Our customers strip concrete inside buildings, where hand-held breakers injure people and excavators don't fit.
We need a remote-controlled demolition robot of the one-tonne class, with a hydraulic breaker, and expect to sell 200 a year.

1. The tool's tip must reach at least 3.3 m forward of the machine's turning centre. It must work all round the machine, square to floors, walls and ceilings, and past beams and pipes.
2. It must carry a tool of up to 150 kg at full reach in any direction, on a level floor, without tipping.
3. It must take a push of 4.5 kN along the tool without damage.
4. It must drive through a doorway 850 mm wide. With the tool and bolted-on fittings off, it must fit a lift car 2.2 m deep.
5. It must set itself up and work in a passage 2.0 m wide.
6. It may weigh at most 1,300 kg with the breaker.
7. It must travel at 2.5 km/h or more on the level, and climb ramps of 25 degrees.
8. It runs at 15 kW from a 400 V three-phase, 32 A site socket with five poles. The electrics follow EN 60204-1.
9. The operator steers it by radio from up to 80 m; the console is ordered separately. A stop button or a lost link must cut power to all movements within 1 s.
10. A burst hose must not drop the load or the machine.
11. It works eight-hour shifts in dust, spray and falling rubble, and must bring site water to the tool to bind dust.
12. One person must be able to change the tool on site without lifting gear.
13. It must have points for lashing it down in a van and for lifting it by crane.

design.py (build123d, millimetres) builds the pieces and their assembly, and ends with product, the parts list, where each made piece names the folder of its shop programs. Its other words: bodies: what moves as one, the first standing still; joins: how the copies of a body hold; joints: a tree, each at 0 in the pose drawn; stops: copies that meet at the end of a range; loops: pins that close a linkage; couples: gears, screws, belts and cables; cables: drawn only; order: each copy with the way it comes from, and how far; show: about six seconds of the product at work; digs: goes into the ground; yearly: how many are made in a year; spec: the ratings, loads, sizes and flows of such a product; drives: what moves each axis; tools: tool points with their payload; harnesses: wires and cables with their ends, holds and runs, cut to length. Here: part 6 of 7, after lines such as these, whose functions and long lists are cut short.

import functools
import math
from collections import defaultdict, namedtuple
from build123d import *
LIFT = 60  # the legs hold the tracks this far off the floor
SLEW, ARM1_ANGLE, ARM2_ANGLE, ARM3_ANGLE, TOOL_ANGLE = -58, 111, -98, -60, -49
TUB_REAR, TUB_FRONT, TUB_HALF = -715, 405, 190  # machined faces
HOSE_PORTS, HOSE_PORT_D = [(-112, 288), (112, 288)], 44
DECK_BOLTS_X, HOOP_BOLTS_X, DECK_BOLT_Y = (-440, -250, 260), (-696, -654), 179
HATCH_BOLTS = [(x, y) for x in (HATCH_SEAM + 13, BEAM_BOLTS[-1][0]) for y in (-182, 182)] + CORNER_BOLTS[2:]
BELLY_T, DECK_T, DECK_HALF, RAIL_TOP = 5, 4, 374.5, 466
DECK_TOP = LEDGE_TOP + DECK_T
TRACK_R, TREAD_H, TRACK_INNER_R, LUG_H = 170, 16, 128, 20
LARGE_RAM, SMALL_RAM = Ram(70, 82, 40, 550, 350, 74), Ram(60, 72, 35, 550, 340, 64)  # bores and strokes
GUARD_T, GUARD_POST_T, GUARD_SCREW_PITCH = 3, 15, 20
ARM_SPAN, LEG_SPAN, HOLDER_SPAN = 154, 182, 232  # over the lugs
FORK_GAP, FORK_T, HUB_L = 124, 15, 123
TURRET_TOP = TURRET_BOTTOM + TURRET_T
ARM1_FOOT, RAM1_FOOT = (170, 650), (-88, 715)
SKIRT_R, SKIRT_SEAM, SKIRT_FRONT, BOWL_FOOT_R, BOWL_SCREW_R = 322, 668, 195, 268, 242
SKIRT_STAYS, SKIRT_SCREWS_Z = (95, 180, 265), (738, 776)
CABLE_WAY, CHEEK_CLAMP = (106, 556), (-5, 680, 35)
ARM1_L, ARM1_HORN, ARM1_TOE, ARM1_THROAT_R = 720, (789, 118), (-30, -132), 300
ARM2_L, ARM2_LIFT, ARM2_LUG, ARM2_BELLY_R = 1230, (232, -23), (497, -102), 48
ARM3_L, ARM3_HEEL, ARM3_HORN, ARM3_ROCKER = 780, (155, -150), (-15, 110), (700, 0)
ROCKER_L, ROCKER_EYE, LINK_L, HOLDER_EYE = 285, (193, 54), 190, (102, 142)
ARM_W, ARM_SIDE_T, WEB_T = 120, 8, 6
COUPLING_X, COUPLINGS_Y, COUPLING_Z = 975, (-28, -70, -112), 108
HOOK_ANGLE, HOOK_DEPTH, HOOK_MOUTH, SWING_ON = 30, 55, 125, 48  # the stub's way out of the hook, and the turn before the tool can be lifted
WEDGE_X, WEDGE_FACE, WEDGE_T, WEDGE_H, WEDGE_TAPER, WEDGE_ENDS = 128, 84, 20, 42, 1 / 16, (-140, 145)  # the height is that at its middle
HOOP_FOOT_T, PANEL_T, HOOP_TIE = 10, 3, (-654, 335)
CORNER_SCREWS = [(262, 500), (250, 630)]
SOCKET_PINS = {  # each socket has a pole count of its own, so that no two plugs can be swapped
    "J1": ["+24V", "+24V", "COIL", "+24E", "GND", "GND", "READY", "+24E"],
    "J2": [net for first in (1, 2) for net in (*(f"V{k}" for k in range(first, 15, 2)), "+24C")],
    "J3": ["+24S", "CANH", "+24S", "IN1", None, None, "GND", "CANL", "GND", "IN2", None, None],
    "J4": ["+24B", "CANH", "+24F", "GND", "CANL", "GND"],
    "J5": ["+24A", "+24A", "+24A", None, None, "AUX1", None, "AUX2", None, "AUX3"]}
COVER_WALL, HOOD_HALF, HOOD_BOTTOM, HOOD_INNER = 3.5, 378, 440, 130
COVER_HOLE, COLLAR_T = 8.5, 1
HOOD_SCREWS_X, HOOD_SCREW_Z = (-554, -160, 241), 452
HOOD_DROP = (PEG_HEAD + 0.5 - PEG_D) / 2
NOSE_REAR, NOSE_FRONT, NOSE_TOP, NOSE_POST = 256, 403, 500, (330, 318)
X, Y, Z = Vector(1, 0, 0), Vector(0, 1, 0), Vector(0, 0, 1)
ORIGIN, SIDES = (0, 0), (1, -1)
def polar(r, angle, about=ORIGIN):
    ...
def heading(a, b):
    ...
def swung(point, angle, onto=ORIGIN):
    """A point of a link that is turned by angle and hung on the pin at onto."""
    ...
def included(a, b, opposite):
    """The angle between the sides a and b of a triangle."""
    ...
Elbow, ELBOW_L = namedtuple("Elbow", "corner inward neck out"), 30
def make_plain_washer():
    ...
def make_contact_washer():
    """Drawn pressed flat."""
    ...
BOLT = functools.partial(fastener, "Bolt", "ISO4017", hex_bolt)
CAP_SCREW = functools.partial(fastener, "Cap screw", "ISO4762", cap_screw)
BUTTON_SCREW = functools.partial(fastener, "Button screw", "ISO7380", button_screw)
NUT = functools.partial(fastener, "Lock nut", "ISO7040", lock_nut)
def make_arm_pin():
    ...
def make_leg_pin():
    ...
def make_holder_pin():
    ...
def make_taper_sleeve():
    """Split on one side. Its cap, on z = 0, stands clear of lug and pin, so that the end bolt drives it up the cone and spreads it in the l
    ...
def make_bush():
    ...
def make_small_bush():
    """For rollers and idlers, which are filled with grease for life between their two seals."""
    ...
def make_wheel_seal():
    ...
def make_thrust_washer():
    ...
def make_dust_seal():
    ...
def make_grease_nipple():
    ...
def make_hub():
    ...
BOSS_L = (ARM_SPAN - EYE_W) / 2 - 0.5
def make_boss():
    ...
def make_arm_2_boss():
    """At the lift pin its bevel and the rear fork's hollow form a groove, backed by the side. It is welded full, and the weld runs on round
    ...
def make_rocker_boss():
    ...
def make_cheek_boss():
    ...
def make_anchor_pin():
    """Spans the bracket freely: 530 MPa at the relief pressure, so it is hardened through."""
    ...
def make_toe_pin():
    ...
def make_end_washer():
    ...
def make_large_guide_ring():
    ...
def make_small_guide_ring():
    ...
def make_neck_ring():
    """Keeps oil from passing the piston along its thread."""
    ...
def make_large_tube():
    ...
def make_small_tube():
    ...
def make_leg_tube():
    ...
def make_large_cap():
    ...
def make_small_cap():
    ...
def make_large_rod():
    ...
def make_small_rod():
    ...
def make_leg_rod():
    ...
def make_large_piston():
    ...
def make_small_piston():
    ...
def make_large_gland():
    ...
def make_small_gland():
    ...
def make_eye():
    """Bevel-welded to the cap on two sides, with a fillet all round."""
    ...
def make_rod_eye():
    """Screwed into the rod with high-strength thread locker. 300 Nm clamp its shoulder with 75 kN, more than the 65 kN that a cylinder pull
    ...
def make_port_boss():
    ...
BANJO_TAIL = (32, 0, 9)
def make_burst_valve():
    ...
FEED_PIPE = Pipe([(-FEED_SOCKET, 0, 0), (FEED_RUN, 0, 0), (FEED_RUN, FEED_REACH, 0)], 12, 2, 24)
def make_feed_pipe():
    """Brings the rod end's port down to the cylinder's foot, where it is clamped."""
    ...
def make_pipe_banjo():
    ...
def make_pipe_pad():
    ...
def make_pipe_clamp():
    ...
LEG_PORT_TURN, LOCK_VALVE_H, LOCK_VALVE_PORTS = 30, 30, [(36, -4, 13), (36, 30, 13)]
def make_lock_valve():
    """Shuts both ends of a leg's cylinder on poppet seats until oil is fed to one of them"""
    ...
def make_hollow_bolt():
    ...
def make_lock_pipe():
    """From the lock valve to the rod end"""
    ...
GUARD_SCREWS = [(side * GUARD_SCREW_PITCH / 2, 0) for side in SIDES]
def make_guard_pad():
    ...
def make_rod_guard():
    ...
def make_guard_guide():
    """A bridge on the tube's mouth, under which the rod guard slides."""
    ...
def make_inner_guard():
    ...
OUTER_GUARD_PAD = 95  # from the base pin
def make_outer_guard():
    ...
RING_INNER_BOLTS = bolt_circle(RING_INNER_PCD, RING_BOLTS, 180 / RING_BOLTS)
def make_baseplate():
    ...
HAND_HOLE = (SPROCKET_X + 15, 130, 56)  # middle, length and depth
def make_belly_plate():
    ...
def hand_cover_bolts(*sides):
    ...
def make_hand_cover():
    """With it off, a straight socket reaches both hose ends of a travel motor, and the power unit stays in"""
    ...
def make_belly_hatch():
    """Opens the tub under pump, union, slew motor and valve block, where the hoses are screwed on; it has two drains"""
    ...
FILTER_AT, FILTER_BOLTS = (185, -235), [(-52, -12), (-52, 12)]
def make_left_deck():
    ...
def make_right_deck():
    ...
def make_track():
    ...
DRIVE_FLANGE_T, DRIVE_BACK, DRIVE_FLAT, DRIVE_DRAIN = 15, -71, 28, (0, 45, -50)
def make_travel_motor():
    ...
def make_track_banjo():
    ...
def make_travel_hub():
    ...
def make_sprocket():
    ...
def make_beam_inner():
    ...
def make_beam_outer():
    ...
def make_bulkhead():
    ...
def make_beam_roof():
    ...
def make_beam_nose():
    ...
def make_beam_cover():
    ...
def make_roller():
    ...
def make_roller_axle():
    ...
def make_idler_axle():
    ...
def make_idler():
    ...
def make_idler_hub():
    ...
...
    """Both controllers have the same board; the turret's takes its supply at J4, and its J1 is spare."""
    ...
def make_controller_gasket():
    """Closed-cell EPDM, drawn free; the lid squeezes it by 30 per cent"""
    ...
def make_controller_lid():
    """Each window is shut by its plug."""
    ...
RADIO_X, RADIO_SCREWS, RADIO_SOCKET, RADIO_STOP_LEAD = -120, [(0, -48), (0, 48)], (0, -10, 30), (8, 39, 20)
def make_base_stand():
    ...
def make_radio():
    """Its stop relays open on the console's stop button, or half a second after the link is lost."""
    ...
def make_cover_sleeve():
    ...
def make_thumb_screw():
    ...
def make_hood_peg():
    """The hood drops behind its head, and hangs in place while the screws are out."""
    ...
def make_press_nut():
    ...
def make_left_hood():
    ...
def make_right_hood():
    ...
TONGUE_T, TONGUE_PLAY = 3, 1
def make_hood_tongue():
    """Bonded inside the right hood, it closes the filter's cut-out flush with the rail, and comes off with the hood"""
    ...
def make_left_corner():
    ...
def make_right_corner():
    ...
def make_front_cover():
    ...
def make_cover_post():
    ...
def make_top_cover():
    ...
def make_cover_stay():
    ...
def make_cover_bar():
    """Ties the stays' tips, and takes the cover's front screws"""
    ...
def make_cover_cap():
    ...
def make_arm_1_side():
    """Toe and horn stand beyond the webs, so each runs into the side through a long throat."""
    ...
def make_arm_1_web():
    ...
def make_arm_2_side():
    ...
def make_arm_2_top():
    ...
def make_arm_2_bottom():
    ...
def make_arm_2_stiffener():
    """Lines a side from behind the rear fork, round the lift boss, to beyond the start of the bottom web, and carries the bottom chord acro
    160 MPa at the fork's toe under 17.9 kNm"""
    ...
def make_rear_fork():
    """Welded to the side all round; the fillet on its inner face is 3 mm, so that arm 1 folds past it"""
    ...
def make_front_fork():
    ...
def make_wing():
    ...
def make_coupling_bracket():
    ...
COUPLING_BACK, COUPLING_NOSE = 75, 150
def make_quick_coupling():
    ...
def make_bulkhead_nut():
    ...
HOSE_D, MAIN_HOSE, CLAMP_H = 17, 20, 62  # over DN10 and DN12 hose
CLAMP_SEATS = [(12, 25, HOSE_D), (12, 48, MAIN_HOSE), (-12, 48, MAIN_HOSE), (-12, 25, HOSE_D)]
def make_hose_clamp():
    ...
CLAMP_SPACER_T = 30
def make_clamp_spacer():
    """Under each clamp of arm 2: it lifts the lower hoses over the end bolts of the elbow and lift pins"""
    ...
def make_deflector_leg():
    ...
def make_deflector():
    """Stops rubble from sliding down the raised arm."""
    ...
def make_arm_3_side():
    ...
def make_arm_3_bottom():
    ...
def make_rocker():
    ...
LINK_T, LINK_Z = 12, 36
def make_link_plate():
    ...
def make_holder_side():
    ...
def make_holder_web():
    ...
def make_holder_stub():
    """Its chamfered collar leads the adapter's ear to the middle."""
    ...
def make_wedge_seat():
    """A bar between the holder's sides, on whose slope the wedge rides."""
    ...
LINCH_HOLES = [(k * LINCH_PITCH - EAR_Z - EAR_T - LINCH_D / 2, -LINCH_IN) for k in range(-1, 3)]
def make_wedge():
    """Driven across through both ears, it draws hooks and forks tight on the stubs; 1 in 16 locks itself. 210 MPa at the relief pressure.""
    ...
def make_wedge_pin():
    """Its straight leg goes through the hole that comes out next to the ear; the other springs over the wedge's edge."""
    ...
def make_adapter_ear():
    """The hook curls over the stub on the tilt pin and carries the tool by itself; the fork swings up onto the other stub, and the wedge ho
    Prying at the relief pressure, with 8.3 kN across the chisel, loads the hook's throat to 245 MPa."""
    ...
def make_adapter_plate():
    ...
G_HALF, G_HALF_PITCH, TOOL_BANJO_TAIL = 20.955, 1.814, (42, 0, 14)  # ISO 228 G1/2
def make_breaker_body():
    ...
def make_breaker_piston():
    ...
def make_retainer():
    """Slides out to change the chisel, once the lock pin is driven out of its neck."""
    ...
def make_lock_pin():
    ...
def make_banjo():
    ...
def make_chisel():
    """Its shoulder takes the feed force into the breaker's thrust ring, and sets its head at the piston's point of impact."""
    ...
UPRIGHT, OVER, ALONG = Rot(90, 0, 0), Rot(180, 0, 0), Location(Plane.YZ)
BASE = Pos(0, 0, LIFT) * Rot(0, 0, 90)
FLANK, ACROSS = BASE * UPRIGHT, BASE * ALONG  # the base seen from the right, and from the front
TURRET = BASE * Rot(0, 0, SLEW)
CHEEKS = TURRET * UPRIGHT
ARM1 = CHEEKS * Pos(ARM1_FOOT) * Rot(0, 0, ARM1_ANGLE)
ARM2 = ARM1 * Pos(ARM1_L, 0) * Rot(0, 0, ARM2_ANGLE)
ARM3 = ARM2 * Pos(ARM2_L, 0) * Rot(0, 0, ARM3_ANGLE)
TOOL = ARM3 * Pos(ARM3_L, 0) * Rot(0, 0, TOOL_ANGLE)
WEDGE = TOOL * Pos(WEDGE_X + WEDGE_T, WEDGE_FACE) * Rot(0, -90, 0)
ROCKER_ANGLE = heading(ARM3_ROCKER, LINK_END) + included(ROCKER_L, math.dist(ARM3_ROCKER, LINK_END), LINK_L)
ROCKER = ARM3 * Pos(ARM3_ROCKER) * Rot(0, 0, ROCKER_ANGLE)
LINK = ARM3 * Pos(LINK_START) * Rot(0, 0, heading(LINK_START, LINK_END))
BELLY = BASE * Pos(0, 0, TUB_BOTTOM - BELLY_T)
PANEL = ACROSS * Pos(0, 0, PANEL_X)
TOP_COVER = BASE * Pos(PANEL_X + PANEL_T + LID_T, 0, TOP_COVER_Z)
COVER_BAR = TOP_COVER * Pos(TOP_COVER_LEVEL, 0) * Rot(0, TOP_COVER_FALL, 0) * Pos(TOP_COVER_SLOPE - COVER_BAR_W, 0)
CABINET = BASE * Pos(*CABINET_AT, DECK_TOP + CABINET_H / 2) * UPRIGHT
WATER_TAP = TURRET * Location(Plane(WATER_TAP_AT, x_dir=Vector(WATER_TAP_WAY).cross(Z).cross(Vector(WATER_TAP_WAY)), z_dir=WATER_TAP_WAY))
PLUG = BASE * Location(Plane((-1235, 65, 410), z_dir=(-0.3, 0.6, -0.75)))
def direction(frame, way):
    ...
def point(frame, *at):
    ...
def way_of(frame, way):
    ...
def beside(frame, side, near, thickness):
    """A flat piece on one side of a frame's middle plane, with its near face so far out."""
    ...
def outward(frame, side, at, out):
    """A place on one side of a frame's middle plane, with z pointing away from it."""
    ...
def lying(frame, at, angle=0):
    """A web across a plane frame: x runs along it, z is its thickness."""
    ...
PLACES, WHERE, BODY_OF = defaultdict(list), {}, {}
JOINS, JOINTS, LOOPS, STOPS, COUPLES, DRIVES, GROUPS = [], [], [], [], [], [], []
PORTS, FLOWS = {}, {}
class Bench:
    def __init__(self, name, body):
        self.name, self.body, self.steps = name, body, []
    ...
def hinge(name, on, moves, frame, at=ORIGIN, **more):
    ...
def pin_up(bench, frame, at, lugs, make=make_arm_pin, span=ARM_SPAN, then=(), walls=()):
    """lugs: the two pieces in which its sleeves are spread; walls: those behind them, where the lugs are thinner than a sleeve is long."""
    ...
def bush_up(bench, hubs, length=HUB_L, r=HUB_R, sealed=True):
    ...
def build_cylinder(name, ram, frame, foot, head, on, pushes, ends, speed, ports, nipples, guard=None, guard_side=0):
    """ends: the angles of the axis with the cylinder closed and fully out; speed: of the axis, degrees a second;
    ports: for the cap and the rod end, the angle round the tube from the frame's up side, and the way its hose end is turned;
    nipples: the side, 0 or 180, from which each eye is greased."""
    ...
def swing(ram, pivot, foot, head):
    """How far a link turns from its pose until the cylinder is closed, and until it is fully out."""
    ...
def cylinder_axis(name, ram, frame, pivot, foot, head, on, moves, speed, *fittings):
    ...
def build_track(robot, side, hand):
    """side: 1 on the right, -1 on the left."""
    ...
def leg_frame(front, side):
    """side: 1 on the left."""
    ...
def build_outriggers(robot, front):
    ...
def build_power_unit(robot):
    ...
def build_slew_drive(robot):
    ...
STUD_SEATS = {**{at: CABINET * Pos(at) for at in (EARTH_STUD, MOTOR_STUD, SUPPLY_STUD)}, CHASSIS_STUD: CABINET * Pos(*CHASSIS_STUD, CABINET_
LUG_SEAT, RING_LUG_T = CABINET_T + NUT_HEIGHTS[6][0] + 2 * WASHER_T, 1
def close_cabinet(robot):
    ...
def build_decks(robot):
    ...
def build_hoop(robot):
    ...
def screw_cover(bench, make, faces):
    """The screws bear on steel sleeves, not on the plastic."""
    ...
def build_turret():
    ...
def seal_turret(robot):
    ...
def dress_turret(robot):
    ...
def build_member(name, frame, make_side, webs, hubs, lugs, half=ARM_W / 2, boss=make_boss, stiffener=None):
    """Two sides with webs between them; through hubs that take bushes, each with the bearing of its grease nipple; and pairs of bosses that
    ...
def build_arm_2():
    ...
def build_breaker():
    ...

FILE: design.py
def build_arm(robot, cheeks, cheek_bosses):
    elbow, wrist, tip = (ARM1_L, 0), (ARM2_L, 0), (ARM3_L, 0)
    arm1, _, hubs, lugs1 = build_member("arm 1", ARM1, make_arm_1_side, [(make_arm_1_web, (90, 44), 0), (make_arm_1_web, (60, -65), 0)], [(ORIGIN, 215), (elbow, 0)], [ARM1_HORN, ARM1_TOE])
    bush_up(arm1, hubs)
    robot.take(arm1, ARM1, X * 600)
    pin_up(robot, ARM1, ORIGIN, cheeks, then=[direction(TURRET, X * 400)])
    ram = cylinder_axis("arm 1", LARGE_RAM, CHEEKS, ARM1_FOOT, RAM1_FOOT, swung(ARM1_HORN, ARM1_ANGLE, ARM1_FOOT), "turret", "arm 1", 20, [(0, 90), (0, 0)], (0, 0))
    robot.take(ram.bench, ram.frame, Vector(500, 500))
    pin_up(robot, CHEEKS, RAM1_FOOT, cheek_bosses)
    pin_up(robot, ARM1, ARM1_HORN, lugs1[ARM1_HORN])

    arm2, lugs2 = build_arm_2()
    robot.take(arm2, ARM2, X * 300)
    pin_up(robot, ARM2, ORIGIN, lugs2[ORIGIN])
    ram = cylinder_axis("arm 2", LARGE_RAM, ARM1, elbow, ARM1_TOE, swung(ARM2_LIFT, ARM2_ANGLE, elbow), "arm 1", "arm 2", 20, [(122, 180), (49, 0)], (180, 0), make_rod_guard, 180)
    robot.take(ram.bench, ram.frame, -Y * 75, -X * 130, -Y * 300)
    pin_up(robot, ARM1, ARM1_TOE, lugs1[ARM1_TOE])
    pin_up(robot, ARM2, ARM2_LIFT, lugs2[ARM2_LIFT])

    arm3, _, hubs, lugs3 = build_member("arm 3", ARM3, make_arm_3_side, [(make_arm_1_web, (76, 16), 0), (make_arm_3_bottom, (265, -63), 3)],
                                         [(ORIGIN, 160), (ARM3_ROCKER, 80), (tip, 270)], [ARM3_HEEL, ARM3_HORN])
    bush_up(arm3, hubs)
    robot.take(arm3, ARM2, X * 300)
    pin_up(robot, ARM3, ORIGIN, lugs2[wrist])
    ram = cylinder_axis("arm 3", SMALL_RAM, ARM2, wrist, ARM2_LUG, swung(ARM3_HEEL, ARM3_ANGLE, wrist), "arm 2", "arm 3", 30, [(160, 180), (-100, 0)], (180, 0), make_rod_guard, 180)
    robot.take(ram.bench, ram.frame, -Y * 300)
    pin_up(robot, ARM2, ARM2_LUG, lugs2[ARM2_LUG])
    pin_up(robot, ARM3, ARM3_HEEL, lugs3[ARM3_HEEL])

    holder = Bench("tool holder", "tool")
    web = holder.put(make_holder_web, lying(TOOL, (168, 148), -90))
    plates = [holder.put(make_holder_side, beside(TOOL, side, FORK_GAP / 2, FORK_T), Z * side, weld=[web]) for side in SIDES]
    holder.put(make_wedge_seat, WEDGE, -Y, weld=plates)
    stubs = {at: [holder.put(make_holder_stub, outward(TOOL, side, at, FORK_GAP / 2), weld=[plate]) for side, plate in zip(SIDES, plates)] for at in (ORIGIN, HOLDER_EYE)}
    link = Bench("push link", "push link")
    hubs = [link.put(make_hub, LINK * Pos(0, 0, -HUB_L / 2))]
    straps = [link.put(make_link_plate, beside(LINK, side, LINK_Z, LINK_T), Z * side, weld=hubs) for side in SIDES]
    hubs.append(link.put(make_hub, LINK * Pos(LINK_L, 0, -HUB_L / 2), weld=straps))
    bush_up(link, hubs)
    holder.take(link, LINK, -X * 200)
    pin_up(holder, TOOL, HOLDER_EYE, stubs[HOLDER_EYE], make_holder_pin, HOLDER_SPAN)
    robot.take(holder, ARM3, X * 300)
    pin_up(robot, TOOL, ORIGIN, stubs[ORIGIN], make_holder_pin, HOLDER_SPAN)

    eye = swung(ROCKER_EYE, ROCKER_ANGLE, ARM3_ROCKER)

    def tilt(rocked):
        knee = polar(ROCKER_L, ROCKER_ANGLE + rocked, ARM3_ROCKER)
        return heading(tip, knee) - included(math.hypot(*HOLDER_EYE), math.dist(tip, knee), LINK_L) - heading(ORIGIN, HOLDER_EYE) - TOOL_ANGLE

    ends = [round(tilt(rocked), 2) for rocked in swing(SMALL_RAM, ARM3_ROCKER, ARM3_HORN, eye)]
    hinge("tilt", "arm 3", "tool", TOOL, range=sorted(ends))
    hinge("rocker", "arm 3", "rocker", ROCKER)
    hinge("push link", "rocker", "push link", LINK)
    LOOPS.append({"between": ["push link", "tool"], "at": point(TOOL, *HOLDER_EYE), "axis": way_of(TOOL, Z)})
    ram = build_cylinder("tilt", SMALL_RAM, ARM3, ARM3_HORN, eye, "arm 3", "rocker", ends, 45, [(180, 180), (180, 0)], (180, 180), make_inner_guard)
    robot.take(ram.bench, ram.frame, Y * 300)
    pin_up(robot, ARM3, ARM3_HORN, lugs3[ARM3_HORN])
    rockers, bosses = [], []
    for side, hand in zip(SIDES, ("right", "left")):
        rocker = Bench(f"{hand} rocker", "rocker")
        rockers.append(rocker.put(make_rocker, beside(ROCKER, side, FORK_GAP / 2, FORK_T)))
        bosses.append(rocker.put(make_rocker_boss, outward(ROCKER, side, ROCKER_EYE, ARM_SPAN / 2 - BOSS_L), weld=rockers[-1:]))
        robot.take(rocker, ROCKER, Z * side * 15, Y * 15, Z * side * 25, Y * 300)
    for at, lugs in ((ORIGIN, rockers), (ROCKER_EYE, bosses), ((ROCKER_L, 0), rockers)):
        pin_up(robot, ROCKER, at, lugs)
    top = lying(ram.frame, (0, SMALL_RAM.outer / 2 + GUARD_POST_T))
    robot.put(make_outer_guard, top, body="tilt tube")
    robot.screws(BUTTON_SCREW(8, 16), top * Pos(OUTER_GUARD_PAD, 0), GUARD_SCREWS, GUARD_T, body="tilt tube")

    robot.body = "tool"
    robot.take(build_breaker(), TOOL * Rot(0, 0, -SWING_ON), Vector(polar(-HOOK_DEPTH, HOOK_ANGLE)), Vector(polar(-110, HOOK_MOUTH)), X * 300, Z * 900)
    robot.steps[-1]["turn"] = {"at": point(TOOL, 0, 0), "axis": way_of(TOOL, Z), "angle": -SWING_ON}
    wedge = robot.put(make_wedge, WEDGE, X, 300)
    robot.put(make_wedge_pin, WEDGE * Pos(*LINCH_HOLES[1], WEDGE_T), travel=50, then=[direction(WEDGE, -X * 300)], clamp=[wedge])


def fit_covers(robot):
    robot.put(make_skirt_band, TURRET, Z, 330, body="turret", then=[direction(TURRET, -X * 800)])
    for angle in SKIRT_STAYS:
        robot.screws(BUTTON_SCREW(8, 16), TURRET * Rot(0, 0, angle) * ALONG, [(0, z) for z in SKIRT_SCREWS_Z], SKIRT_R + BAND_T, body="turret")
    robot.body = "base"
    robot.put(make_belly_hatch, BELLY, -Z, 100)
    robot.screws(BOLT(8, 20), BELLY, HATCH_BOLTS, under=True)
    for side in SIDES:
        robot.put(make_hand_cover, outward(BELLY * Pos(HAND_HOLE[0], 0, -GUARD_T / 2), side, ORIGIN, -GUARD_T / 2), Z * -side, 100)
        robot.screws(BOLT(8, 16), BELLY, hand_cover_bolts(side), -GUARD_T, under=True)
    close_cabinet(robot)
    robot.put(make_top_cover, TOP_COVER, X, 15, then=[Z * 300])
    robot.put(make_cover_cap, TOP_COVER * Pos(*COVER_CAP_AT, LID_T), press=["Top cover-1"])
    robot.screws(BUTTON_SCREW(6, 10), COVER_BAR, COVER_BAR_SCREWS, LID_T)
    robot.screws(BUTTON_SCREW(6, 16), PANEL, TOP_COVER_SCREWS, under=True)
    robot.screws(NUT(6), PANEL, TOP_COVER_SCREWS, PANEL_T + LID_T)
    for side, hood, corner in ((1, make_left_hood, make_left_corner), (-1, make_right_hood, make_right_corner)):
        shell, places = Bench(hood.title.lower(), "base"), [(x, HOOD_SCREW_Z) for x in HOOD_SCREWS_X]
        skin = shell.put(hood, BASE)
        shell.screws(make_cover_sleeve, FLANK, places, -side * HOOD_HALF, under=side > 0, glue=[skin])
        if side < 0:
            shell.put(make_hood_tongue, FLANK * Pos(FILTER_AT[0], 0, DECK_HALF - TONGUE_T), -Z, 40, glue=[skin])
        robot.take(shell, BASE, Z * HOOD_DROP, Y * side * 400)
        robot.screws(make_thumb_screw, FLANK, places, -side * (HOOD_HALF + COLLAR_T), under=side > 0)
        cowl, screws = Bench(corner.title.lower(), "base"), [(side * y, z) for y, z in CORNER_SCREWS]
        cowl.screws(make_press_nut, PANEL, screws, PANEL_T + COVER_WALL, press=[cowl.put(corner, BASE)])
        robot.take(cowl, BASE, Y * side * 400)
        robot.screws(BUTTON_SCREW(6, 10), PANEL, screws, under=True)


def fit_front_cover(robot):
    posts = [(NOSE_POST[0], side * NOSE_POST[1]) for side in SIDES]
    robot.screws(make_cover_post, BASE, posts, DECK_TOP)
    robot.put(make_front_cover, BASE)
    screw_cover(robot, BUTTON_SCREW(6, 16), [BASE * Pos(*at, NOSE_TOP) for at in posts])


def build_robot():
    robot = Bench("robot", "base")
    robot.put(make_baseplate, BASE)
    for side, hand in zip(SIDES, ("right", "left")):
        build_track(robot, side, hand)
    for front in (False, True):
        build_outriggers(robot, front)
    build_power_unit(robot)
    build_slew_drive(robot)
    build_decks(robot)
    build_hoop(robot)
    fit_front_cover(robot)
    turret, cheeks, bosses = build_turret()
    robot.take(turret, BASE, Z * 600)
    robot.screws(CAP_SCREW(12, 40), TURRET, RING_INNER_BOLTS, TURRET_TOP, travel=450, body="turret")
    seal_turret(robot)
    build_arm(robot, cheeks, bosses)
    dress_turret(robot)
    robot.put(make_plug, PLUG * Rot(0, 0, 130), body="base")  # it hangs on the mains lead
    fit_covers(robot)
    robot.put(make_water_tap, WATER_TAP, Z, 900, body="turret")  # it sits in the water hose
    return robot


def copies(make):
    return [place * make() for place in PLACES[make]]


ROBOT = build_robot()


# ======== Hoses and wiring

Station = namedtuple("Station", "kind name data")
HARNESSES = []
THIN_HOSE, PILOT_HOSE, RETURN_HOSE, SUCTION_HOSE = 12, 10, 23, 40  # the return is DN16, the suction DN32
FREE_LENGTHS = {  # from each end or hold to the next
    "Arm 1 A": [205], "Arm 1 B": [230], "Arm 2 A": [430], "Arm 2 B": [525], "Base bus": [625], "Base return": [285], "Base sensors": [235, 735],
    "Base valves": [565], "Breaker link": [90], "Case drain": [470], "Chassis earth": [124], "Contactor link": [100],
    "Control supply": [385, 29.5, 190, 54, 60, 70, 47, 49, 53, 410, 29.5], "Cooler line": [780], "Fan and lamp": [735, 90, 410, 260],
    "Front left leg A": [390], "Front left leg B": [505], "Front right leg A": [400], "Front right leg B": [495],
    "Left arm line 1": [555, 675, 635, 560], "Left arm line 2": [635, 675, 635, 565], "Left arm line 3": [790, 595, 570],
    "Left arm line 4": [580, 740, 590, 600], "Left tension": [480], "Left tool line 1": [1400], "Left tool line 2": [1400], "Left track A": [960],
    "Left track B": [900], "Left track drain": [225], "Lights and grease pump": [255, 480, 365, 195], "Mains": [245, 308, 173, 645, 29.5, 105, 145],
    "Motor": [160, 29.5, 72, 170], "Pressure sensor": [185], "Pump line": [315], "Pump signal": [400], "Radio stop": [420, 29.5, 85], "Rear left leg A": [1615],
    "Rear left leg B": [1460], "Rear right leg A": [1615], "Rear right leg B": [1490], "Right arm line 1": [520, 635, 560],
    "Right arm line 2": [525, 635, 565], "Right arm line 3": [615, 595, 570], "Right arm line 4": [615, 590, 500], "Right tension": [480],
    "Right tool line 1": [1400], "Right tool line 2": [1400], "Right track A": [960], "Right track B": [900], "Right track drain": [390],
    "Slew A": [210], "Slew B": [132], "Slew drain": [165], "Suction": [275], "Supply earth": [90], "Supply feed": [245], "Switch link": [65],
    "Tank line": [195], "Tilt A": [590], "Tilt B": [570], "Turret bus": [340], "Turret signal": [430], "Turret supply": [285], "Turret valves": [210]}


def end(name, on, by, at, out, row=None, frame=None, **more):
    """A fitting, socket or terminal, placed in its own piece's frame."""
    frame = frame or WHERE[on]
    return Station("ends", name, {"on": on, "by": by, "at": point(frame, *at), "out": way_of(frame, out), **({"row": way_of(frame, row)} if row else {}), **more})


def socket(board, ref):
    plug = PORTS[board, ref]
    return Station("ends", ref, {"board": f"Control board-{board}", "ref": ref, "drawn": plug, "at": point(WHERE[plug], 0, 0, PLUG_BOOT_H), "out": way_of(WHERE[plug], Z),
                                 "keyed": "pole count", "fitted_in_place": True})


def held(by, at, along):
    return Station("holds", by.lower().replace(" ", "_"), {"by": by, "at": point(WHERE[by], *at), "along": way_of(WHERE[by], along)})


def fork(name, frame, at, along):
    return Station("holds", name, {"at": point(frame, *at), "along": way_of(frame, along)})


def stripped(name, at):
    return Station("ends", name, {"by": "strip", "at": point(CABINET, *at, 24), "along": way_of(CABINET, Z)})


def via(frame, *points):
    return [point(frame, *at) for at in points]


def harness(name, after, *runs, **conductors):
    stations, lengths = [s for run in runs for s in run if isinstance(s, Station)], iter(FREE_LENGTHS[name])
    HARNESSES.append({"name": name, "after": after, **{kind: {s.name: s.data for s in stations if s.kind == kind} for kind in ("ends", "holds")},
                      "runs": [[word for s in run[:-1] for word in ((s.name, next(lengths)) if isinstance(s, Station) else (s,))] + [run[-1].name] for run in runs], **conductors})


def port(on, at, out):
    return end("port", on, "fitting", at, out)


def tail(banjo_copy):
    return port(banjo_copy, BANJO_TAIL, X)


def hose(name, after, d, first, *way, sleeved=False):
    """A hose that slides over an edge wears a woven sleeve against chafing"""
    run = [first._replace(name="a"), *way[:-1], way[-1]._replace(name="b")]
    harness(name, after, run, cables=[{"kind": "black hydraulic hose", "colour": "black", "d": d, "from": "a", "to": "b"}])
    if sleeved:
        HARNESSES[-1]["runs"] = [{"via": bare, "cover": "sleeve"} for bare in HARNESSES[-1]["runs"]]


def cable(kind, first, last, *cores, **more):
    return {"kind": kind, "from": first, "to": last, "cores": [[net, str(a), str(b), *rest] for net, a, b, *rest in cores], **more}


# Oil circuit: 52 l/min, 200 bar in work, relief at 250 bar; the controller scales the valves' flow to stay within 15 kW
#   tank, strainer, pump, pressure filter, base valves, union, turret valves; back through the union, cooler and return filter
#   the short runs at the filter and in the turret are steel pipes; suction and tank line are moulded low-pressure elbows,
#   and the other main lines compact hose, good for a bend radius of 90
#   load signal: turret valves, union, base valves, pump
#   leak oil: from the slew motor through the pump's case to the tank, and from each travel motor to the tank
#   right side of the arm: tilt A, breaker pressure (150 bar) and return, arm 3 A; left side: tilt B, water, chisel paste, arm 3 B

def lay_base_hoses():
    after = "@rear hoop"

    def under_valves(y, row=0):
        return port("Base valves-1", (row * BASE_VALVE_PORT_X, BASE_VALVE_LINES.get(y, y), BASE_VALVE_PORT_Z), -Z)

    def turned(unit, main):
        return port(unit, tuple(Vector(main.corner) + main.out * ELBOW_L), main.out)

    def union(k):
        return turned("Union stator-1", UNION_MAINS[k])

    hose("Suction", after, SUCTION_HOSE, port("Strainer-1", STRAINER_TAIL, STRAINER_WAY), port("Pump-1", PUMP_SUCTION, -Z))
    hose("Pump line", after, MAIN_HOSE, turned("Pump-1", PUMP_OUTLET), *via(BASE, (150, -115, 262)), turned("Pressure filter-1", FILTER_INLET))
    hose("Turret supply", after, MAIN_HOSE, turned("Base valves-1", BASE_VALVE_MAINS[0]), union(0))
    hose("Base return", after, RETURN_HOSE, turned("Base valves-1", BASE_VALVE_MAINS[1]), union(1))
    hose("Cooler line", after, RETURN_HOSE, union(2), *via(BASE, (-185, -112, 335), (-270, -105, 410), (-430, -80, 490)), port("Cooler-1", COOLER_PORTS[0], Z))
    hose("Tank line", after, RETURN_HOSE, port("Cooler-1", COOLER_PORTS[1], Z), *via(BASE, (-516, 38, 732)), port("Return filter-1", RETURN_PORT, -Y))
    hose("Turret signal", after, PILOT_HOSE, port("Union stator-1", UNION_SIGNAL, Y), *via(BASE, (60, 112, 385), (190, 62, 330), (272, 22, 292)), under_valves("signal in"))
    hose("Pump signal", after, PILOT_HOSE, under_valves("signal out"), *via(BASE, (240, -14, 205)), port("Pump-1", PUMP_SIGNAL, Z))
    hose("Case drain", after, THIN_HOSE, port("Pump-1", PUMP_DRAIN, Y), *via(BASE, (-150, 45, 355), (-215, 62, 345), (-255, 75, 430)), port("Drain adaptor-1", *DRAIN_TAILS["Case"]))
    hose("Slew drain", after, PILOT_HOSE, port("Slew motor-1", SLEW_MOTOR_DRAIN, Y), *via(BASE, (56, 100, 290)), port("Pump-1", PUMP_CASE_PORT, X))
    for side, hand in zip(SIDES, ("left", "right")):
        hose(f"{hand.capitalize()} tension", after, PILOT_HOSE, under_valves(f"{hand} tension"), *via(BASE, (270, 90 * side, 160), (130, 80 * side, 140)),
             port(PORTS[f"{hand} tensioner"], (0, 0, EXTENSION_L), Z))
        over_motor = [(-505, 135, 335)] if side > 0 else [(-505, -148, 340), (-490, -70, 435)]
        hose(f"{hand.capitalize()} track drain", after, PILOT_HOSE, port(PORTS[f"{hand} track"], DRIVE_DRAIN, Y), *via(BASE, *over_motor),
             port("Drain adaptor-1", *DRAIN_TAILS[hand.capitalize()]))
    for k, row in enumerate(SIDES):
        line = "AB"[k]
        hose(f"Slew {line}", after, PILOT_HOSE, under_valves(0, row), *via(BASE, (275 + 20 * row, -4 * row, 284 - 10 * row)), port("Crossover valve-1", CROSSOVER_PORTS[k], Z))
        for side, hand in zip(SIDES, ("left", "right")):
            high = TRACK_R - 15 * row
            hose(f"{hand.capitalize()} track {line}", after, THIN_HOSE, under_valves(80 * side, row), *via(BASE, (220, 110 * side, high + 35), (62, 135 * side, high + 35), (-150, 152 * side, high - 15)),
                 tail(PORTS["track hoses", hand][k]))
            for front, where in ((True, "front"), (False, "rear")):
                y, z = side * HOSE_PORTS[1][0], HOSE_PORTS[1][1] + 8 * row
                inside = [(TUB_FRONT, y, z)] if front else [(240, 62 * side, 238 - 8 * row), (-100, 152 * side, 232 - 8 * row), (-266, 158 * side, 332 + 8 * row), (-560, 145 * side, z + 20), (TUB_REAR, y, z)]
                hose(f"{where.capitalize()} {hand} leg {line}", after, PILOT_HOSE, under_valves((120 if front else 40) * side, row), *via(BASE, *inside),
                     *via(leg_frame(front, side), (-135, 110, 20 * k), (-65, 172, LOCK_VALVE_PORTS[k][1])), port(PORTS[f"{where} {hand} leg"], LOCK_VALVE_PORTS[k], X), sleeved=True)


def lay_arm_hoses():
    after = "Hose clamp-5"

    def valve(at):
        return port("Turret valves-1", at, X * at[0])

    def seat(body, side, k):
        y, z, _ = CLAMP_SEATS[k]
        return held(PORTS[body, side], (0, side * y, z), X)

    hose("Arm 1 A", after, THIN_HOSE, valve(VALVE_PORTS[2][0]), *via(TURRET, (-140, -125, 720)), tail(PORTS["arm 1"][0]))
    hose("Arm 1 B", after, THIN_HOSE, valve(VALVE_PORTS[2][1]), *via(TURRET, (-140, -170, 765)), port(PORTS["arm 1"][2], FEED_PIPE.points[-1], Y))
    hose("Arm 2 A", after, THIN_HOSE, valve(VALVE_PORTS[3][1]), *via(TURRET, (195, -150, 760), (290, -125, 820), (315, -70, 825)), tail(PORTS["arm 2"][0]))
    hose("Arm 2 B", after, THIN_HOSE, valve(VALVE_PORTS[3][0]), *via(TURRET, (175, -78, 840)), tail(PORTS["arm 2"][1]))
    for side, hand in zip(SIDES, ("Right", "Left")):
        couplings = PORTS["couplings", side]
        for k, (y, z, d) in enumerate(CLAMP_SEATS):
            out = side * (ARM_W / 2 + z)
            if side > 0:
                start = [valve(VALVE_PORTS[4 + (y > 0)][d == MAIN_HOSE])]
            elif k == 2:
                start = [port("Grease pump-1", GREASE_OUTLET, -Y), *via(TURRET, (15, 160, 710))]
            else:
                start = [valve(VALVE_PORTS[y > 0][d == MAIN_HOSE]), *via(TURRET, (-222 - z, 0, 630 + 1.8 * y)), seat("turret", side, k)]
            finish = [*via(ARM2, (640, (COUPLINGS_Y[k] + y) / 2 + (-10 if k else 45), side * (COUPLING_Z + FORK_GAP / 2 + CLAMP_SPACER_T + z) / 2)), port(couplings[k], (0, 0, -COUPLING_BACK), -Z)] if k < 3 else [
                *via(ARM2, (500, -20, side * 100), (620, -70, side * 82), (630, -135, 48) if side > 0 else (720, -125, -76)), tail(PORTS["arm 3"][side < 0])]
            hose(f"{hand} arm line {k + 1}", after, d, *start, *via(ARM1, (250, -175 + 1.5 * y, out)), seat("arm 1", side, k),
                 *via(ARM1, (686 + y, y - 14, out + 22 * side)), seat("arm 2", side, k), *finish)
        noses = [port(coupling, (0, 0, COUPLING_NOSE), Z) for coupling in couplings]
        loop = [(110, 40, 128), (235, 72, 85), (190, 70, 8)] if side > 0 else [(110, 40, -125), (290, 74, -50)]
        hose(f"Tilt {'AB'[side < 0]}", after, THIN_HOSE, noses[0], *via(ARM3, *loop), tail(PORTS["tilt"][side < 0]))
        loops = ([(140, -25), (330, -60), (535, -215), (760, -305)], [(185, -95), (465, -285), (695, -365), (870, -350)]) if side > 0 else (
            [(290, -190), (400, -305), (570, -310), (770, -260)], [(220, -235), (350, -330), (510, -345), (700, -285), (850, -275)])
        for k, loop in enumerate(loops):
            hose(f"{hand} tool line {k + 1}", after, MAIN_HOSE, noses[k + 1], *via(ARM3, *((*at, side * 122) for at in loop)), port(PORTS["breaker", side][k], TOOL_BANJO_TAIL, X))


# Supply rails
#   400 V 32 A: plug, main switch, motor breaker, contactor, soft starter, motor (27 A), all in 6 mm2, as is the power supply's feed;
#   on the wrong phase order the soft starter stays off and reports it, and the main switch is turned to its other side
#   earth: plug, cabinet; from its studs to the motor, the power supply and the baseplate
#   +24V: two outputs of the power supply, to J1 of the base controller
#   +24E: the third output, through the safety relay; the stop button's two contacts or the radio's two stop relays drop it,
#   whatever the controllers do, and with it the contactor, the soft starter and every valve coil in base and turret;
#   only the console's start button resets it, through the radio's start relay
#   fused on each board: +24C, 5 A, valve coils; +24A, 5 A, fan, lamps and grease pump; +24S, 1 A, radio, sensors and processor;
#   +24B and +24F, 5 A each, carry +24V and +24E through J4 and the slip ring to the turret
# Drivers and inputs
#   base J1: contactor coil and soft starter's start input, and its ready contact; J2: 14 valve coils (legs, tracks, slew);
#   J3: radio and oil sensor; J5: fan and warning lamp. The brakes are released by oil pressure.
#   turret J2: 12 valve coils (arms, tilt, tool, water); J3: pressure sensor; J5: two work lights and the grease pump
PHASES, MOTOR_AMPS = (("L1", "brown"), ("L2", "black"), ("L3", "grey")), 27


def in_gland(name):
    return held(PORTS[name], (0, 0, 5.5), Z)


def wire_cabinet():
    after = "@rear hoop"

    def terminals(name, device, side, z=62, x=0, pitch=12, row=X):
        return end(name, device + "-1", "ferrule", (x, side * DEVICE_HALF, z), Y * side, row, pitch=pitch)

    def phases(first, last):
        return [[net, f"{first}.{k}", f"{last}.{k}", f"6 mm2 {colour}", MOTOR_AMPS] for k, (net, colour) in enumerate(PHASES, 1)]

    def lug(stud_at, out):
        return end("earth", PORTS[stud_at], "ring M6", (0, 0, LUG_SEAT), out, Z, STUD_SEATS[stud_at])

    def power(first, last):
        return cable("4x6 PUR cable", first, last, *((net, k, k, colour, MOTOR_AMPS) for k, (net, colour) in enumerate(PHASES, 1)), ("PE", 4, 4, "green-yellow"), d=LEAD_D - 0.2)

    mains, motor = (stripped(name, CABINET_GLANDS[name]) for name in ("mains", "motor"))
    earth, bond = lug(EARTH_STUD, Y - X), lug(MOTOR_STUD, X)
    clamps = [held(f"Cable clamp-{k}", (0, 0, LEAD_ABOVE), X) for k in (2, 1)]
    harness("Mains", after,
            [end("plug", "Plug-1", "lead", (0, 0, 0), -Z, after="Plug-1"), clamps[0], clamps[1], in_gland("lead"), *via(BASE, (-520, -20, 745), (-520, -25, 530)), in_gland("mains"), mains],
            [mains, end("switch", "Main switch-1", "ferrule", (0, 0, -SWITCH_BODY), -Z, X, pitch=12)], [mains, *via(CABINET, (22, -22, 52), (12, -48, 24)), earth],
            cables=[power("plug", "mains")], wires=[*phases("mains", "switch"), ["PE", "mains.4", "earth.1", "6 mm2 green-yellow"]])
    harness("Switch link", after, [end("a", "Main switch-1", "ferrule", (20, 0, -22), X, Y, pitch=12), terminals("b", "Motor breaker", 1)], wires=phases("a", "b"))
    harness("Breaker link", after, [terminals("a", "Motor breaker", -1), terminals("b", "Contactor", -1)], wires=phases("a", "b"))
    harness("Contactor link", after, [terminals("a", "Contactor", 1), terminals("b", "Soft starter", 1)], wires=phases("a", "b"))
    harness("Motor", after, [end("box", "Motor-1", "lead", MOTOR_TERMINALS, -X), in_gland("motor"), motor], [motor, terminals("starter", "Soft starter", -1, 80)], [motor, *via(CABINET, (205, -86, 50), (165, -84, 22)), bond],
            cables=[power("box", "motor")], wires=[*phases("motor", "starter"), ["PE", "motor.4", "earth.1", "6 mm2 green-yellow"]])
    harness("Supply feed", after, [terminals("a", "Motor breaker", -1, 40), *via(CABINET, (180, -98, 45), (260, -98, 45)), terminals("b", "Power supply", -1, 40, -8)],
            wires=[[net, f"a.{k}", f"b.{k}", f"6 mm2 {colour}", 1] for k, (net, colour) in enumerate(PHASES, 1)])
    harness("Supply earth", after, [terminals("supply", "Power supply", -1, 40, 20), lug(SUPPLY_STUD, X)], wires=[["PE", "supply.1", "earth.1", "1.5 mm2 green-yellow"]])
    harness("Chassis earth", after, [lug(CHASSIS_STUD, X), end("base", PORTS["chassis"], "ring M8", (DECK_BOLTS_X[0], -DECK_BOLT_Y, DECK_TOP), -X, Z, BASE)],
            wires=[["PE", "earth.1", "base.1", "6 mm2 green-yellow"]])

    control, stop = (stripped(name, CABINET_GLANDS[name]) for name in ("control", "stop"))
    branch, twig = (fork(name, CABINET, (x, 86, 34), X) for name, x in (("branch", 300), ("twig", 245)))
    channels = ("S11", "S12", "S21", "S22")
    harness("Control supply", after,
            [socket(1, "J1"), *via(BASE, (-205, -310, 520), (-228, -215, 490), (-250, -140, 440)), in_gland("control"), control],
            [control, *via(CABINET, (352, 30, 45)), branch], [branch, terminals("supply", "Power supply", 1, 62, pitch=6)], [branch, twig],
            [branch, terminals("relay", "Safety relay", 1, 66, pitch=5, row=Z)], [twig, terminals("starter", "Soft starter", 1, 36, pitch=6)], [twig, stop],
            [stop, terminals("coil", "Contactor", 1, 36, pitch=6)],
            [end("button", "Stop button-1", "lead", (0, 0, -STOP_BACK), -Z), *via(BASE, (-540, -105, 750), (-445, -140, 600)), in_gland("stop"), stop],
            cables=[cable("8x0.75 cable", "J1", "control", *((net, k, k, "black", {"+24V": 3, "+24E": 2.5, "GND": 5}.get(net, 0.3)) for k, net in enumerate(SOCKET_PINS["J1"], 1))),
                    cable("4x0.75 rubber cable", "button", "stop", *((net, k, k, "black", 0.05) for k, net in enumerate(channels, 1)), d=SMALL_LEAD_D)],
            wires=[[net, a, b, f"0.75 mm2 {colour}", amps] for net, colour, amps, *pairs in (
                ("+24V", "red", 5, ("control.1", "supply.1"), ("control.2", "supply.2"), ("relay.1", "supply.3")),
                ("GND", "blue", 5, ("control.5", "supply.4"), ("control.6", "supply.5"), ("relay.2", "supply.6")),
                ("+24E", "orange", 2.5, ("control.4", "relay.3"), ("control.8", "relay.4"), ("starter.1", "relay.3"), ("coil.1", "relay.4")),
                ("COIL", "white", 0.3, ("control.3", "starter.2"), ("starter.2", "coil.2")),
                ("READY", "grey", 0.01, ("control.7", "starter.3")),
                ("Y1", "violet", 0.05, ("relay.5", "coil.3")), ("Y2", "violet", 0.05, ("relay.6", "coil.4")),
                *((net, "yellow", 0.05, (f"stop.{k}", f"relay.{k + 6}")) for k, net in enumerate(channels, 1))) for a, b in pairs])

    radio, contacts = stripped("radio", CABINET_GLANDS["radio"]), list(enumerate(("S31", "S32", "S41", "S42", "S33", "S34"), 1))  # two stop channels, and the reset
    harness("Radio stop", after, [end("receiver", "Radio-1", "lead", RADIO_STOP_LEAD, Y), *via(BASE, (-226, -260, 535), (-245, -195, 480), (-305, -120, 425)), in_gland("radio"), radio],
            [radio, terminals("relay", "Safety relay", -1, 78, pitch=5, row=Z)],
            cables=[cable("6x0.5 cable", "receiver", "radio", *((net, k, k, "black", 0.05) for k, net in contacts), d=SMALL_LEAD_D)],
            wires=[[net, f"radio.{k}", f"relay.{k}", "0.5 mm2 yellow", 0.05] for k, net in contacts])

def wire_controllers():
    def lead(ref, last, amps, *pins, size=0.75, sort="cable", **more):
        return cable(f"{len(pins)}x{size} {sort}", ref, last, *((SOCKET_PINS[ref][pin - 1], pin, k, "black", amps) for k, pin in enumerate(pins, 1)), **more)

    def bus(last):
        return cable("6x0.75 screened cable", "J4", last, *((net, k, k, "black", 0.05 if "CAN" in net else 4) for k, net in enumerate(SOCKET_PINS["J4"], 1)))

    after = "@rear hoop"
    harness("Base valves", after, [socket(1, "J2"), *via(BASE, (-50, -350, 475), (185, -300, 488), (300, -290, 440)), end("valves", "Base valves-1", "M23 16", BASE_VALVE_SOCKET, -Y)],
            cables=[lead("J2", "valves", 0.8, *range(1, 17), size=0.5)])
    harness("Base sensors", after, [socket(1, "J3"), *via(BASE, (-140, -355, 440)), end("radio", "Radio-1", "lead", RADIO_SOCKET, Z)],
            [socket(1, "J3"), *via(BASE, (-130, -340, 505), (-235, -270, 525), (-290, -120, 505), (-385, 10, 640)), end("oil", "Oil sensor-1", "M12 4", OIL_SENSOR_SOCKET, -Y, keyed="A-coded")],
            cables=[lead("J3", "radio", 0.1, 1, 7, 2, 8, size=0.25, sort="screened cable"), lead("J3", "oil", 0.05, 3, 4, 9, 10, size=0.25)])
    harness("Base bus", after, [socket(1, "J4"), *via(BASE, (-190, -350, 460), (-190, -280, 512), (-225, -160, 410), (-215, -50, 342)), end("ring", "Union stator-1", "M12 power 6", UNION_LOWER_SOCKET, -X)],
            cables=[bus("ring")])
    branch = fork("branch", BASE, (-440, 20, 600), Z - X)
    harness("Fan and lamp", after, [socket(1, "J5"), *via(BASE, (-150, -340, 395), (-245, -325, 480), (-245, -240, 510), (-330, -60, 500)), branch],
            [branch, end("fan", "Cooler-1", "Deutsch 2", FAN_SOCKET, Z, X)],
            [branch, *via(BASE, (-450, 45, 720), (-540, 85, 795)), in_gland("lamp"), *via(BASE, (-745, 70, 775)), end("lamp", "Warning lamp-1", "Deutsch 2", (0, 42, 8), Y, X, fitted_in_place=True)],
            cables=[lead("J5", "fan", 2.5, 1, 6), lead("J5", "lamp", 0.2, 2, 8, sort="rubber cable", d=SMALL_LEAD_D)])

    after, way = "Hose clamp-5", [(CABLE_WAY[0], y, CABLE_WAY[1]) for y in (-70, 70)]
    harness("Turret bus", after, [socket(2, "J4"), *via(TURRET, (130, -195, 550), (86, -125, 548), way[0]), end("ring", "Union rotor-1", "M12 power 6", UNION_UPPER_SOCKET, X)], cables=[bus("ring")])
    harness("Turret valves", after, [socket(2, "J2"), *via(TURRET, (160, -200, 680)), end("valves", "Turret valves-1", "M23 16", TURRET_VALVE_SOCKET, X)],
            cables=[lead("J2", "valves", 0.8, *range(1, 7), *range(8, 15), 16, size=0.5)])
    harness("Pressure sensor", after, [socket(2, "J3"), *via(TURRET, (165, -180, 640)), end("sensor", "Turret valves-1", "M12 4", PRESSURE_SOCKET, X)], cables=[lead("J3", "sensor", 0.05, 3, 4, 9, size=0.25)])
    branch = fork("branch", TURRET, (95, 125, 575), Y)
    harness("Lights and grease pump", after, [socket(2, "J5"), *via(TURRET, (145, -200, 800)), end("right", "Work light-2", "Deutsch 2", LAMP_SOCKET, -X, Y, fitted_in_place=True)],
            [socket(2, "J5"), *via(TURRET, (150, -170, 610), (84, -135, 570), way[0], way[1]), branch],
            [branch, *via(TURRET, (90, 175, 720)), end("left", "Work light-1", "Deutsch 2", LAMP_SOCKET, -X, Y, fitted_in_place=True)],
            [branch, *via(TURRET, (100, 235, 590)), end("pump", "Grease pump-1", "Superseal 2", GREASE_SOCKET, Z, X, fitted_in_place=True)],
            cables=[lead("J5", "right", 0.85, 1, 6), lead("J5", "left", 0.85, 2, 8), lead("J5", "pump", 1, 3, 10)])


WATER_HOSE = {"d": WATER_D, "finish": "#3f86ad rubber", "through": [  # from the site's tap to the dust spray's valve
    ["turret", point(TURRET, *WATER_INLET), way_of(TURRET, -X)], ["turret", point(TURRET, -230, -100, 850), way_of(TURRET, (-1, 0.5, 0.25))],
    ["turret", point(TURRET, *WATER_TAP_AT), way_of(TURRET, WATER_TAP_WAY)], ["base", point(BASE, -480, 300, 915), way_of(BASE, (-1, -0.2, 0))],
    ["base", point(BASE, -780, 255, 850), way_of(BASE, (-1, 0, -0.8))], ["base", point(BASE, -1000, 405, 455), way_of(BASE, (-0.3, 0.5, -1))],
    ["base", point(BASE, -1070, 620, 60), way_of(BASE, (-0.2, 0.6, -1))], ["base", point(BASE, -1120, 830, 8 - LIFT), way_of(BASE, (-0.2, 1, 0))],
    ["base", point(BASE, -1175, 1080, 8 - LIFT), way_of(BASE, (-0.2, 1, 0))]]}

lay_base_hoses()
lay_arm_hoses()
wire_cabinet()
wire_controllers()

if __name__ == "__main__":
    assembly = Compound(children=[
        *copies(make_baseplate),  # Baseplate
        *copies(make_beam_inner),  # Beam inner
        *copies(make_bulkhead),  # Bulkhead
        *copies(make_beam_outer),  # Beam outer
        *copies(make_yoke_rail),  # Yoke rail
        *copies(make_beam_roof),  # Beam roof
        *copies(make_beam_nose),  # Beam nose
        *copies(make_roller),  # Roller
        *copies(make_small_bush),  # Small bush
        *copies(make_wheel_seal),  # Wheel seal
        *copies(make_roller_axle),  # Roller axle
        *copies(make_thrust_washer),  # Thrust washer
        *copies(make_travel_motor),  # Travel motor
        *copies(make_travel_hub),  # Travel hub
        *copies(make_sprocket),  # Sprocket
        *copies(make_idler),  # Idler
        *copies(make_idler_hub),  # Idler hub
        *copies(make_idler_axle),  # Idler axle
        *copies(make_yoke_bridge),  # Yoke bridge
        *copies(make_yoke_arm),  # Yoke arm
        *copies(make_tensioner),  # Tensioner
        *copies(make_tensioner_plunger),  # Tensioner plunger
        *copies(make_port_extension),  # Port extension
        *copies(make_beam_cover),  # Beam cover
        *copies(make_track),  # Track
        *copies(make_bracket_flange),  # Bracket flange
        *copies(make_rear_floor),  # Rear floor
        *copies(make_rear_back_wall),  # Rear back wall
        *copies(make_rear_outer_wall),  # Rear outer wall
        *copies(make_rear_lid),  # Rear lid
        *copies(make_lashing_eye),  # Lashing eye
        *copies(make_bracket_ring),  # Bracket ring
        *copies(make_leg),  # Leg
        *copies(make_leg_hub),  # Leg hub
        *copies(make_toe_boss),  # Toe boss
        *copies(make_leg_belly),  # Leg belly
        *copies(make_toe_plate),  # Toe plate
        *copies(make_foot),  # Foot
        *copies(make_grease_nipple),  # Grease nipple
        *copies(make_bush),  # Bush
        *copies(make_dust_seal),  # Dust seal
        *copies(make_foot_pad),  # Foot pad
        *copies(make_leg_tube),  # Leg tube
        *copies(make_port_boss),  # Port boss
        *copies(make_guard_post),  # Guard post
        *copies(make_small_cap),  # Small cap
        *copies(make_eye),  # Eye
        *copies(make_rod_eye),  # Rod eye
        *copies(make_leg_rod),  # Leg rod
        *copies(make_small_gland),  # Small gland
        *copies(make_neck_ring),  # Neck ring
        *copies(make_small_piston),  # Small piston
        *copies(make_small_guide_ring),  # Small guide ring
        *copies(make_pipe_banjo),  # Pipe banjo
        *copies(make_lock_pipe),  # Lock pipe
        *copies(make_lock_valve),  # Lock valve
        *copies(make_hollow_bolt),  # Hollow bolt
        *copies(make_toe_pin),  # Toe pin
        *copies(make_end_washer),  # End washer
        *copies(make_leg_pin),  # Leg pin
        *copies(make_taper_sleeve),  # Taper sleeve
        *copies(make_anchor_spacer),  # Anchor spacer
        *copies(make_anchor_pin),  # Anchor pin
        *copies(make_leg_guard),  # Leg guard
        *copies(make_bracket_dowel),  # Bracket dowel
        *copies(make_bracket_cover),  # Bracket cover
        *copies(make_bracket_cap),  # Bracket cap
        *copies(make_front_floor),  # Front floor
        *copies(make_front_back_wall),  # Front back wall
        *copies(make_front_outer_wall),  # Front outer wall
        *copies(make_front_lid),  # Front lid
        *copies(make_belly_plate),  # Belly plate
        *copies(make_motor_mount),  # Motor mount
        *copies(make_motor),  # Motor
        *copies(make_motor_rotor),  # Motor rotor
        *copies(make_jaw_coupling),  # Jaw coupling
        *copies(make_bell_housing),  # Bell housing
        *copies(make_pump),  # Pump
        *copies(make_pump_shaft),  # Pump shaft
        *copies(make_track_banjo),  # Track banjo
        *copies(make_slew_plate),  # Slew plate
        *copies(make_slew_motor),  # Slew motor
        *copies(make_slew_shaft),  # Slew shaft
        *copies(make_pinion),  # Pinion
        *copies(make_pinion_washer),  # Pinion washer
        *copies(make_union_stator),  # Union stator
        *copies(make_union_rotor),  # Union rotor
        *copies(make_crossover_valve),  # Crossover valve
        *copies(make_slew_outer_ring),  # Slew outer ring
        *copies(make_slew_inner_ring),  # Slew inner ring
        *copies(make_left_deck),  # Left deck
        *copies(make_hood_peg),  # Hood peg
        *copies(make_right_deck),  # Right deck
        *copies(make_cabinet),  # Cabinet
        *copies(make_cabinet_end),  # Cabinet end
        *copies(make_contact_washer),  # Contact washer
        *copies(make_plain_washer),  # Plain washer
        *copies(make_power_gland),  # Power gland
        *copies(make_bulkhead_nut),  # Bulkhead nut
        *copies(make_control_gland),  # Control gland
        *copies(make_small_cable_gland),  # Small cable gland
        *copies(make_main_switch),  # Main switch
        *copies(make_switch_handle),  # Switch handle
        *copies(make_din_rail),  # Din rail
        *copies(make_motor_breaker),  # Motor breaker
        *copies(make_contactor),  # Contactor
        *copies(make_soft_starter),  # Soft starter
        *copies(make_safety_relay),  # Safety relay
        *copies(make_power_supply),  # Power supply
        *copies(make_lid_gasket),  # Lid gasket
        *copies(make_keeper_spacer),  # Keeper spacer
        *copies(make_lid_keeper),  # Lid keeper
        *copies(make_tank_tub),  # Tank tub
        *copies(make_tank_baffle),  # Tank baffle
        *copies(make_tank_end),  # Tank end
        *copies(make_tank_front),  # Tank front
        *copies(make_tank_top),  # Tank top
        *copies(make_tank_dome),  # Tank dome
        *copies(make_dome_top),  # Dome top
        *copies(make_tank_boss),  # Tank boss
        *copies(make_suction_boss),  # Suction boss
        *copies(make_return_filter),  # Return filter
        *copies(make_oil_sensor),  # Oil sensor
        *copies(make_breather),  # Breather
        *copies(make_strainer),  # Strainer
        *copies(make_drain_plug),  # Drain plug
        *copies(make_sight_glass),  # Sight glass
        *copies(make_drain_adaptor),  # Drain adaptor
        *copies(make_tank_gasket),  # Tank gasket
        *copies(make_tank_cover),  # Tank cover
        *copies(make_base_valves),  # Base valves
        *copies(make_pressure_filter),  # Pressure filter
        *copies(make_filter_pipe),  # Filter pipe
        *copies(make_base_stand),  # Base stand
        *copies(make_controller_case),  # Controller case
        *copies(make_control_board),  # Control board
        *copies(make_controller_gasket),  # Controller gasket
        *copies(make_controller_lid),  # Controller lid
        *copies(make_radio),  # Radio
        *copies(make_hoop),  # Hoop
        *copies(make_rear_panel),  # Rear panel
        *copies(make_hoop_foot),  # Hoop foot
        *copies(make_cable_arm_lug),  # Cable arm lug
        *copies(make_cover_stay),  # Cover stay
        *copies(make_cover_bar),  # Cover bar
        *copies(make_stop_button),  # Stop button
        *copies(make_button_nut),  # Button nut
        *copies(make_cooler),  # Cooler
        *copies(make_grille),  # Grille
        *copies(make_grille_boss),  # Grille boss
        *copies(make_cable_arm),  # Cable arm
        *copies(make_cable_clamp),  # Cable clamp
        *copies(make_warning_lamp),  # Warning lamp
        *copies(make_cover_post),  # Cover post
        *copies(make_front_cover),  # Front cover
        *copies(make_cover_sleeve),  # Cover sleeve
        *copies(make_turret_plate),  # Turret plate
        *copies(make_cheek),  # Cheek
        *copies(make_cheek_boss),  # Cheek boss
        *copies(make_turret_stand),  # Turret stand
        *copies(make_skirt_stay),  # Skirt stay
        *copies(make_skirt_bowl),  # Skirt bowl
        *copies(make_union_gasket),  # Union gasket
        *copies(make_union_collar),  # Union collar
        *copies(make_arm_1_side),  # Arm 1 side
        *copies(make_arm_1_web),  # Arm 1 web
        *copies(make_hub),  # Hub
        *copies(make_boss),  # Boss
        *copies(make_arm_pin),  # Arm pin
        *copies(make_large_tube),  # Large tube
        *copies(make_pipe_pad),  # Pipe pad
        *copies(make_large_cap),  # Large cap
        *copies(make_large_rod),  # Large rod
        *copies(make_large_gland),  # Large gland
        *copies(make_large_piston),  # Large piston
        *copies(make_large_guide_ring),  # Large guide ring
        *copies(make_burst_valve),  # Burst valve
        *copies(make_pipe_clamp),  # Pipe clamp
        *copies(make_feed_pipe),  # Feed pipe
        *copies(make_arm_2_side),  # Arm 2 side
        *copies(make_arm_2_stiffener),  # Arm 2 stiffener
        *copies(make_arm_2_top),  # Arm 2 top
        *copies(make_arm_2_bottom),  # Arm 2 bottom
        *copies(make_arm_2_boss),  # Arm 2 boss
        *copies(make_rear_fork),  # Rear fork
        *copies(make_front_fork),  # Front fork
        *copies(make_coupling_bracket),  # Coupling bracket
        *copies(make_wing),  # Wing
        *copies(make_quick_coupling),  # Quick coupling
        *copies(make_deflector),  # Deflector
        *copies(make_deflector_leg),  # Deflector leg
        *copies(make_guard_pad),  # Guard pad
        *copies(make_rod_guard),  # Rod guard
        *copies(make_arm_3_side),  # Arm 3 side
        *copies(make_arm_3_bottom),  # Arm 3 bottom
        *copies(make_small_tube),  # Small tube
        *copies(make_guard_guide),  # Guard guide
        *copies(make_small_rod),  # Small rod
        *copies(make_holder_web),  # Holder web
        *copies(make_holder_side),  # Holder side
        *copies(make_wedge_seat),  # Wedge seat
        *copies(make_holder_stub),  # Holder stub
        *copies(make_link_plate),  # Link plate
        *copies(make_holder_pin),  # Holder pin
        *copies(make_inner_guard),  # Inner guard
        *copies(make_rocker),  # Rocker
        *copies(make_rocker_boss),  # Rocker boss
        *copies(make_outer_guard),  # Outer guard
        *copies(make_adapter_plate),  # Adapter plate
        *copies(make_adapter_ear),  # Adapter ear
        *copies(make_breaker_body),  # Breaker body
        *copies(make_breaker_piston),  # Breaker piston
        *copies(make_chisel),  # Chisel
        *copies(make_retainer),  # Retainer
        *copies(make_lock_pin),  # Lock pin
        *copies(make_banjo),  # Banjo
        *copies(make_wedge),  # Wedge
        *copies(make_wedge_pin),  # Wedge pin
        *copies(make_turret_valves),  # Turret valves
        *copies(make_counterbalance_valve),  # Counterbalance valve
        *copies(make_signal_pipe),  # Signal pipe
        *copies(make_return_pipe),  # Return pipe
        *copies(make_pressure_pipe),  # Pressure pipe
        *copies(make_blanking_plug),  # Blanking plug
        *copies(make_grease_pump),  # Grease pump
        *copies(make_hose_clamp),  # Hose clamp
        *copies(make_clamp_spacer),  # Clamp spacer
        *copies(make_left_rail),  # Left rail
        *copies(make_cap_post),  # Cap post
        *copies(make_left_cap),  # Left cap
        *copies(make_guard_foot),  # Guard foot
        *copies(make_work_light),  # Work light
        *copies(make_right_rail),  # Right rail
        *copies(make_right_cap),  # Right cap
        *copies(make_plug),  # Plug
        *copies(make_skirt_band),  # Skirt band
        *copies(make_belly_hatch),  # Belly hatch
        *copies(make_hand_cover),  # Hand cover
        *copies(make_cabinet_lid),  # Cabinet lid
        *copies(make_top_cover),  # Top cover
        *copies(make_cover_cap),  # Cover cap
        *copies(make_left_hood),  # Left hood
        *copies(make_thumb_screw),  # Thumb screw
        *copies(make_left_corner),  # Left corner
        *copies(make_press_nut),  # Press nut
        *copies(make_right_hood),  # Right hood
        *copies(make_hood_tongue),  # Hood tongue
        *copies(make_right_corner),  # Right corner
        *copies(make_water_tap),  # Water tap
        *copies(BOLT(10, 16)),  # Bolt M10x16
        *copies(BOLT(12, 25)),  # Bolt M12x25
        *copies(BOLT(12, 30)),  # Bolt M12x30
        *copies(BOLT(16, 30)),  # Bolt M16x30
        *copies(BOLT(16, 35)),  # Bolt M16x35
        *copies(BOLT(16, 45)),  # Bolt M16x45
        *copies(BOLT(20, 35)),  # Bolt M20x35
        *copies(BOLT(8, 12)),  # Bolt M8x12
        *copies(BOLT(8, 16)),  # Bolt M8x16
        *copies(BOLT(8, 20)),  # Bolt M8x20
        *copies(BOLT(8, 25)),  # Bolt M8x25
        *copies(BOLT(8, 30)),  # Bolt M8x30
        *copies(BOLT(8, 80)),  # Bolt M8x80
        *copies(BUTTON_SCREW(4, 10)),  # Button screw M4x10
        *copies(BUTTON_SCREW(4, 12)),  # Button screw M4x12
        *copies(BUTTON_SCREW(4, 8)),  # Button screw M4x8
        *copies(BUTTON_SCREW(6, 10)),  # Button screw M6x10
        *copies(BUTTON_SCREW(6, 12)),  # Button screw M6x12
        *copies(BUTTON_SCREW(6, 16)),  # Button screw M6x16
        *copies(BUTTON_SCREW(6, 25)),  # Button screw M6x25
        *copies(BUTTON_SCREW(8, 16)),  # Button screw M8x16
        *copies(BUTTON_SCREW(8, 20)),  # Button screw M8x20
        *copies(CAP_SCREW(10, 30)),  # Cap screw M10x30
        *copies(CAP_SCREW(10, 35)),  # Cap screw M10x35
        *copies(CAP_SCREW(12, 25)),  # Cap screw M12x25
        *copies(CAP_SCREW(12, 30)),  # Cap screw M12x30
        *copies(CAP_SCREW(12, 35)),  # Cap screw M12x35
        *copies(CAP_SCREW(12, 40)),  # Cap screw M12x40
        *copies(CAP_SCREW(12, 60)),  # Cap screw M12x60
        *copies(CAP_SCREW(3, 8)),  # Cap screw M3x8
        *copies(CAP_SCREW(6, 16)),  # Cap screw M6x16
        *copies(CAP_SCREW(6, 30)),  # Cap screw M6x30
        *copies(CAP_SCREW(8, 20)),  # Cap screw M8x20
        *copies(CAP_SCREW(8, 25)),  # Cap screw M8x25
        *copies(CAP_SCREW(8, 40)),  # Cap screw M8x40
        *copies(CAP_SCREW(8, 70)),  # Cap screw M8x70
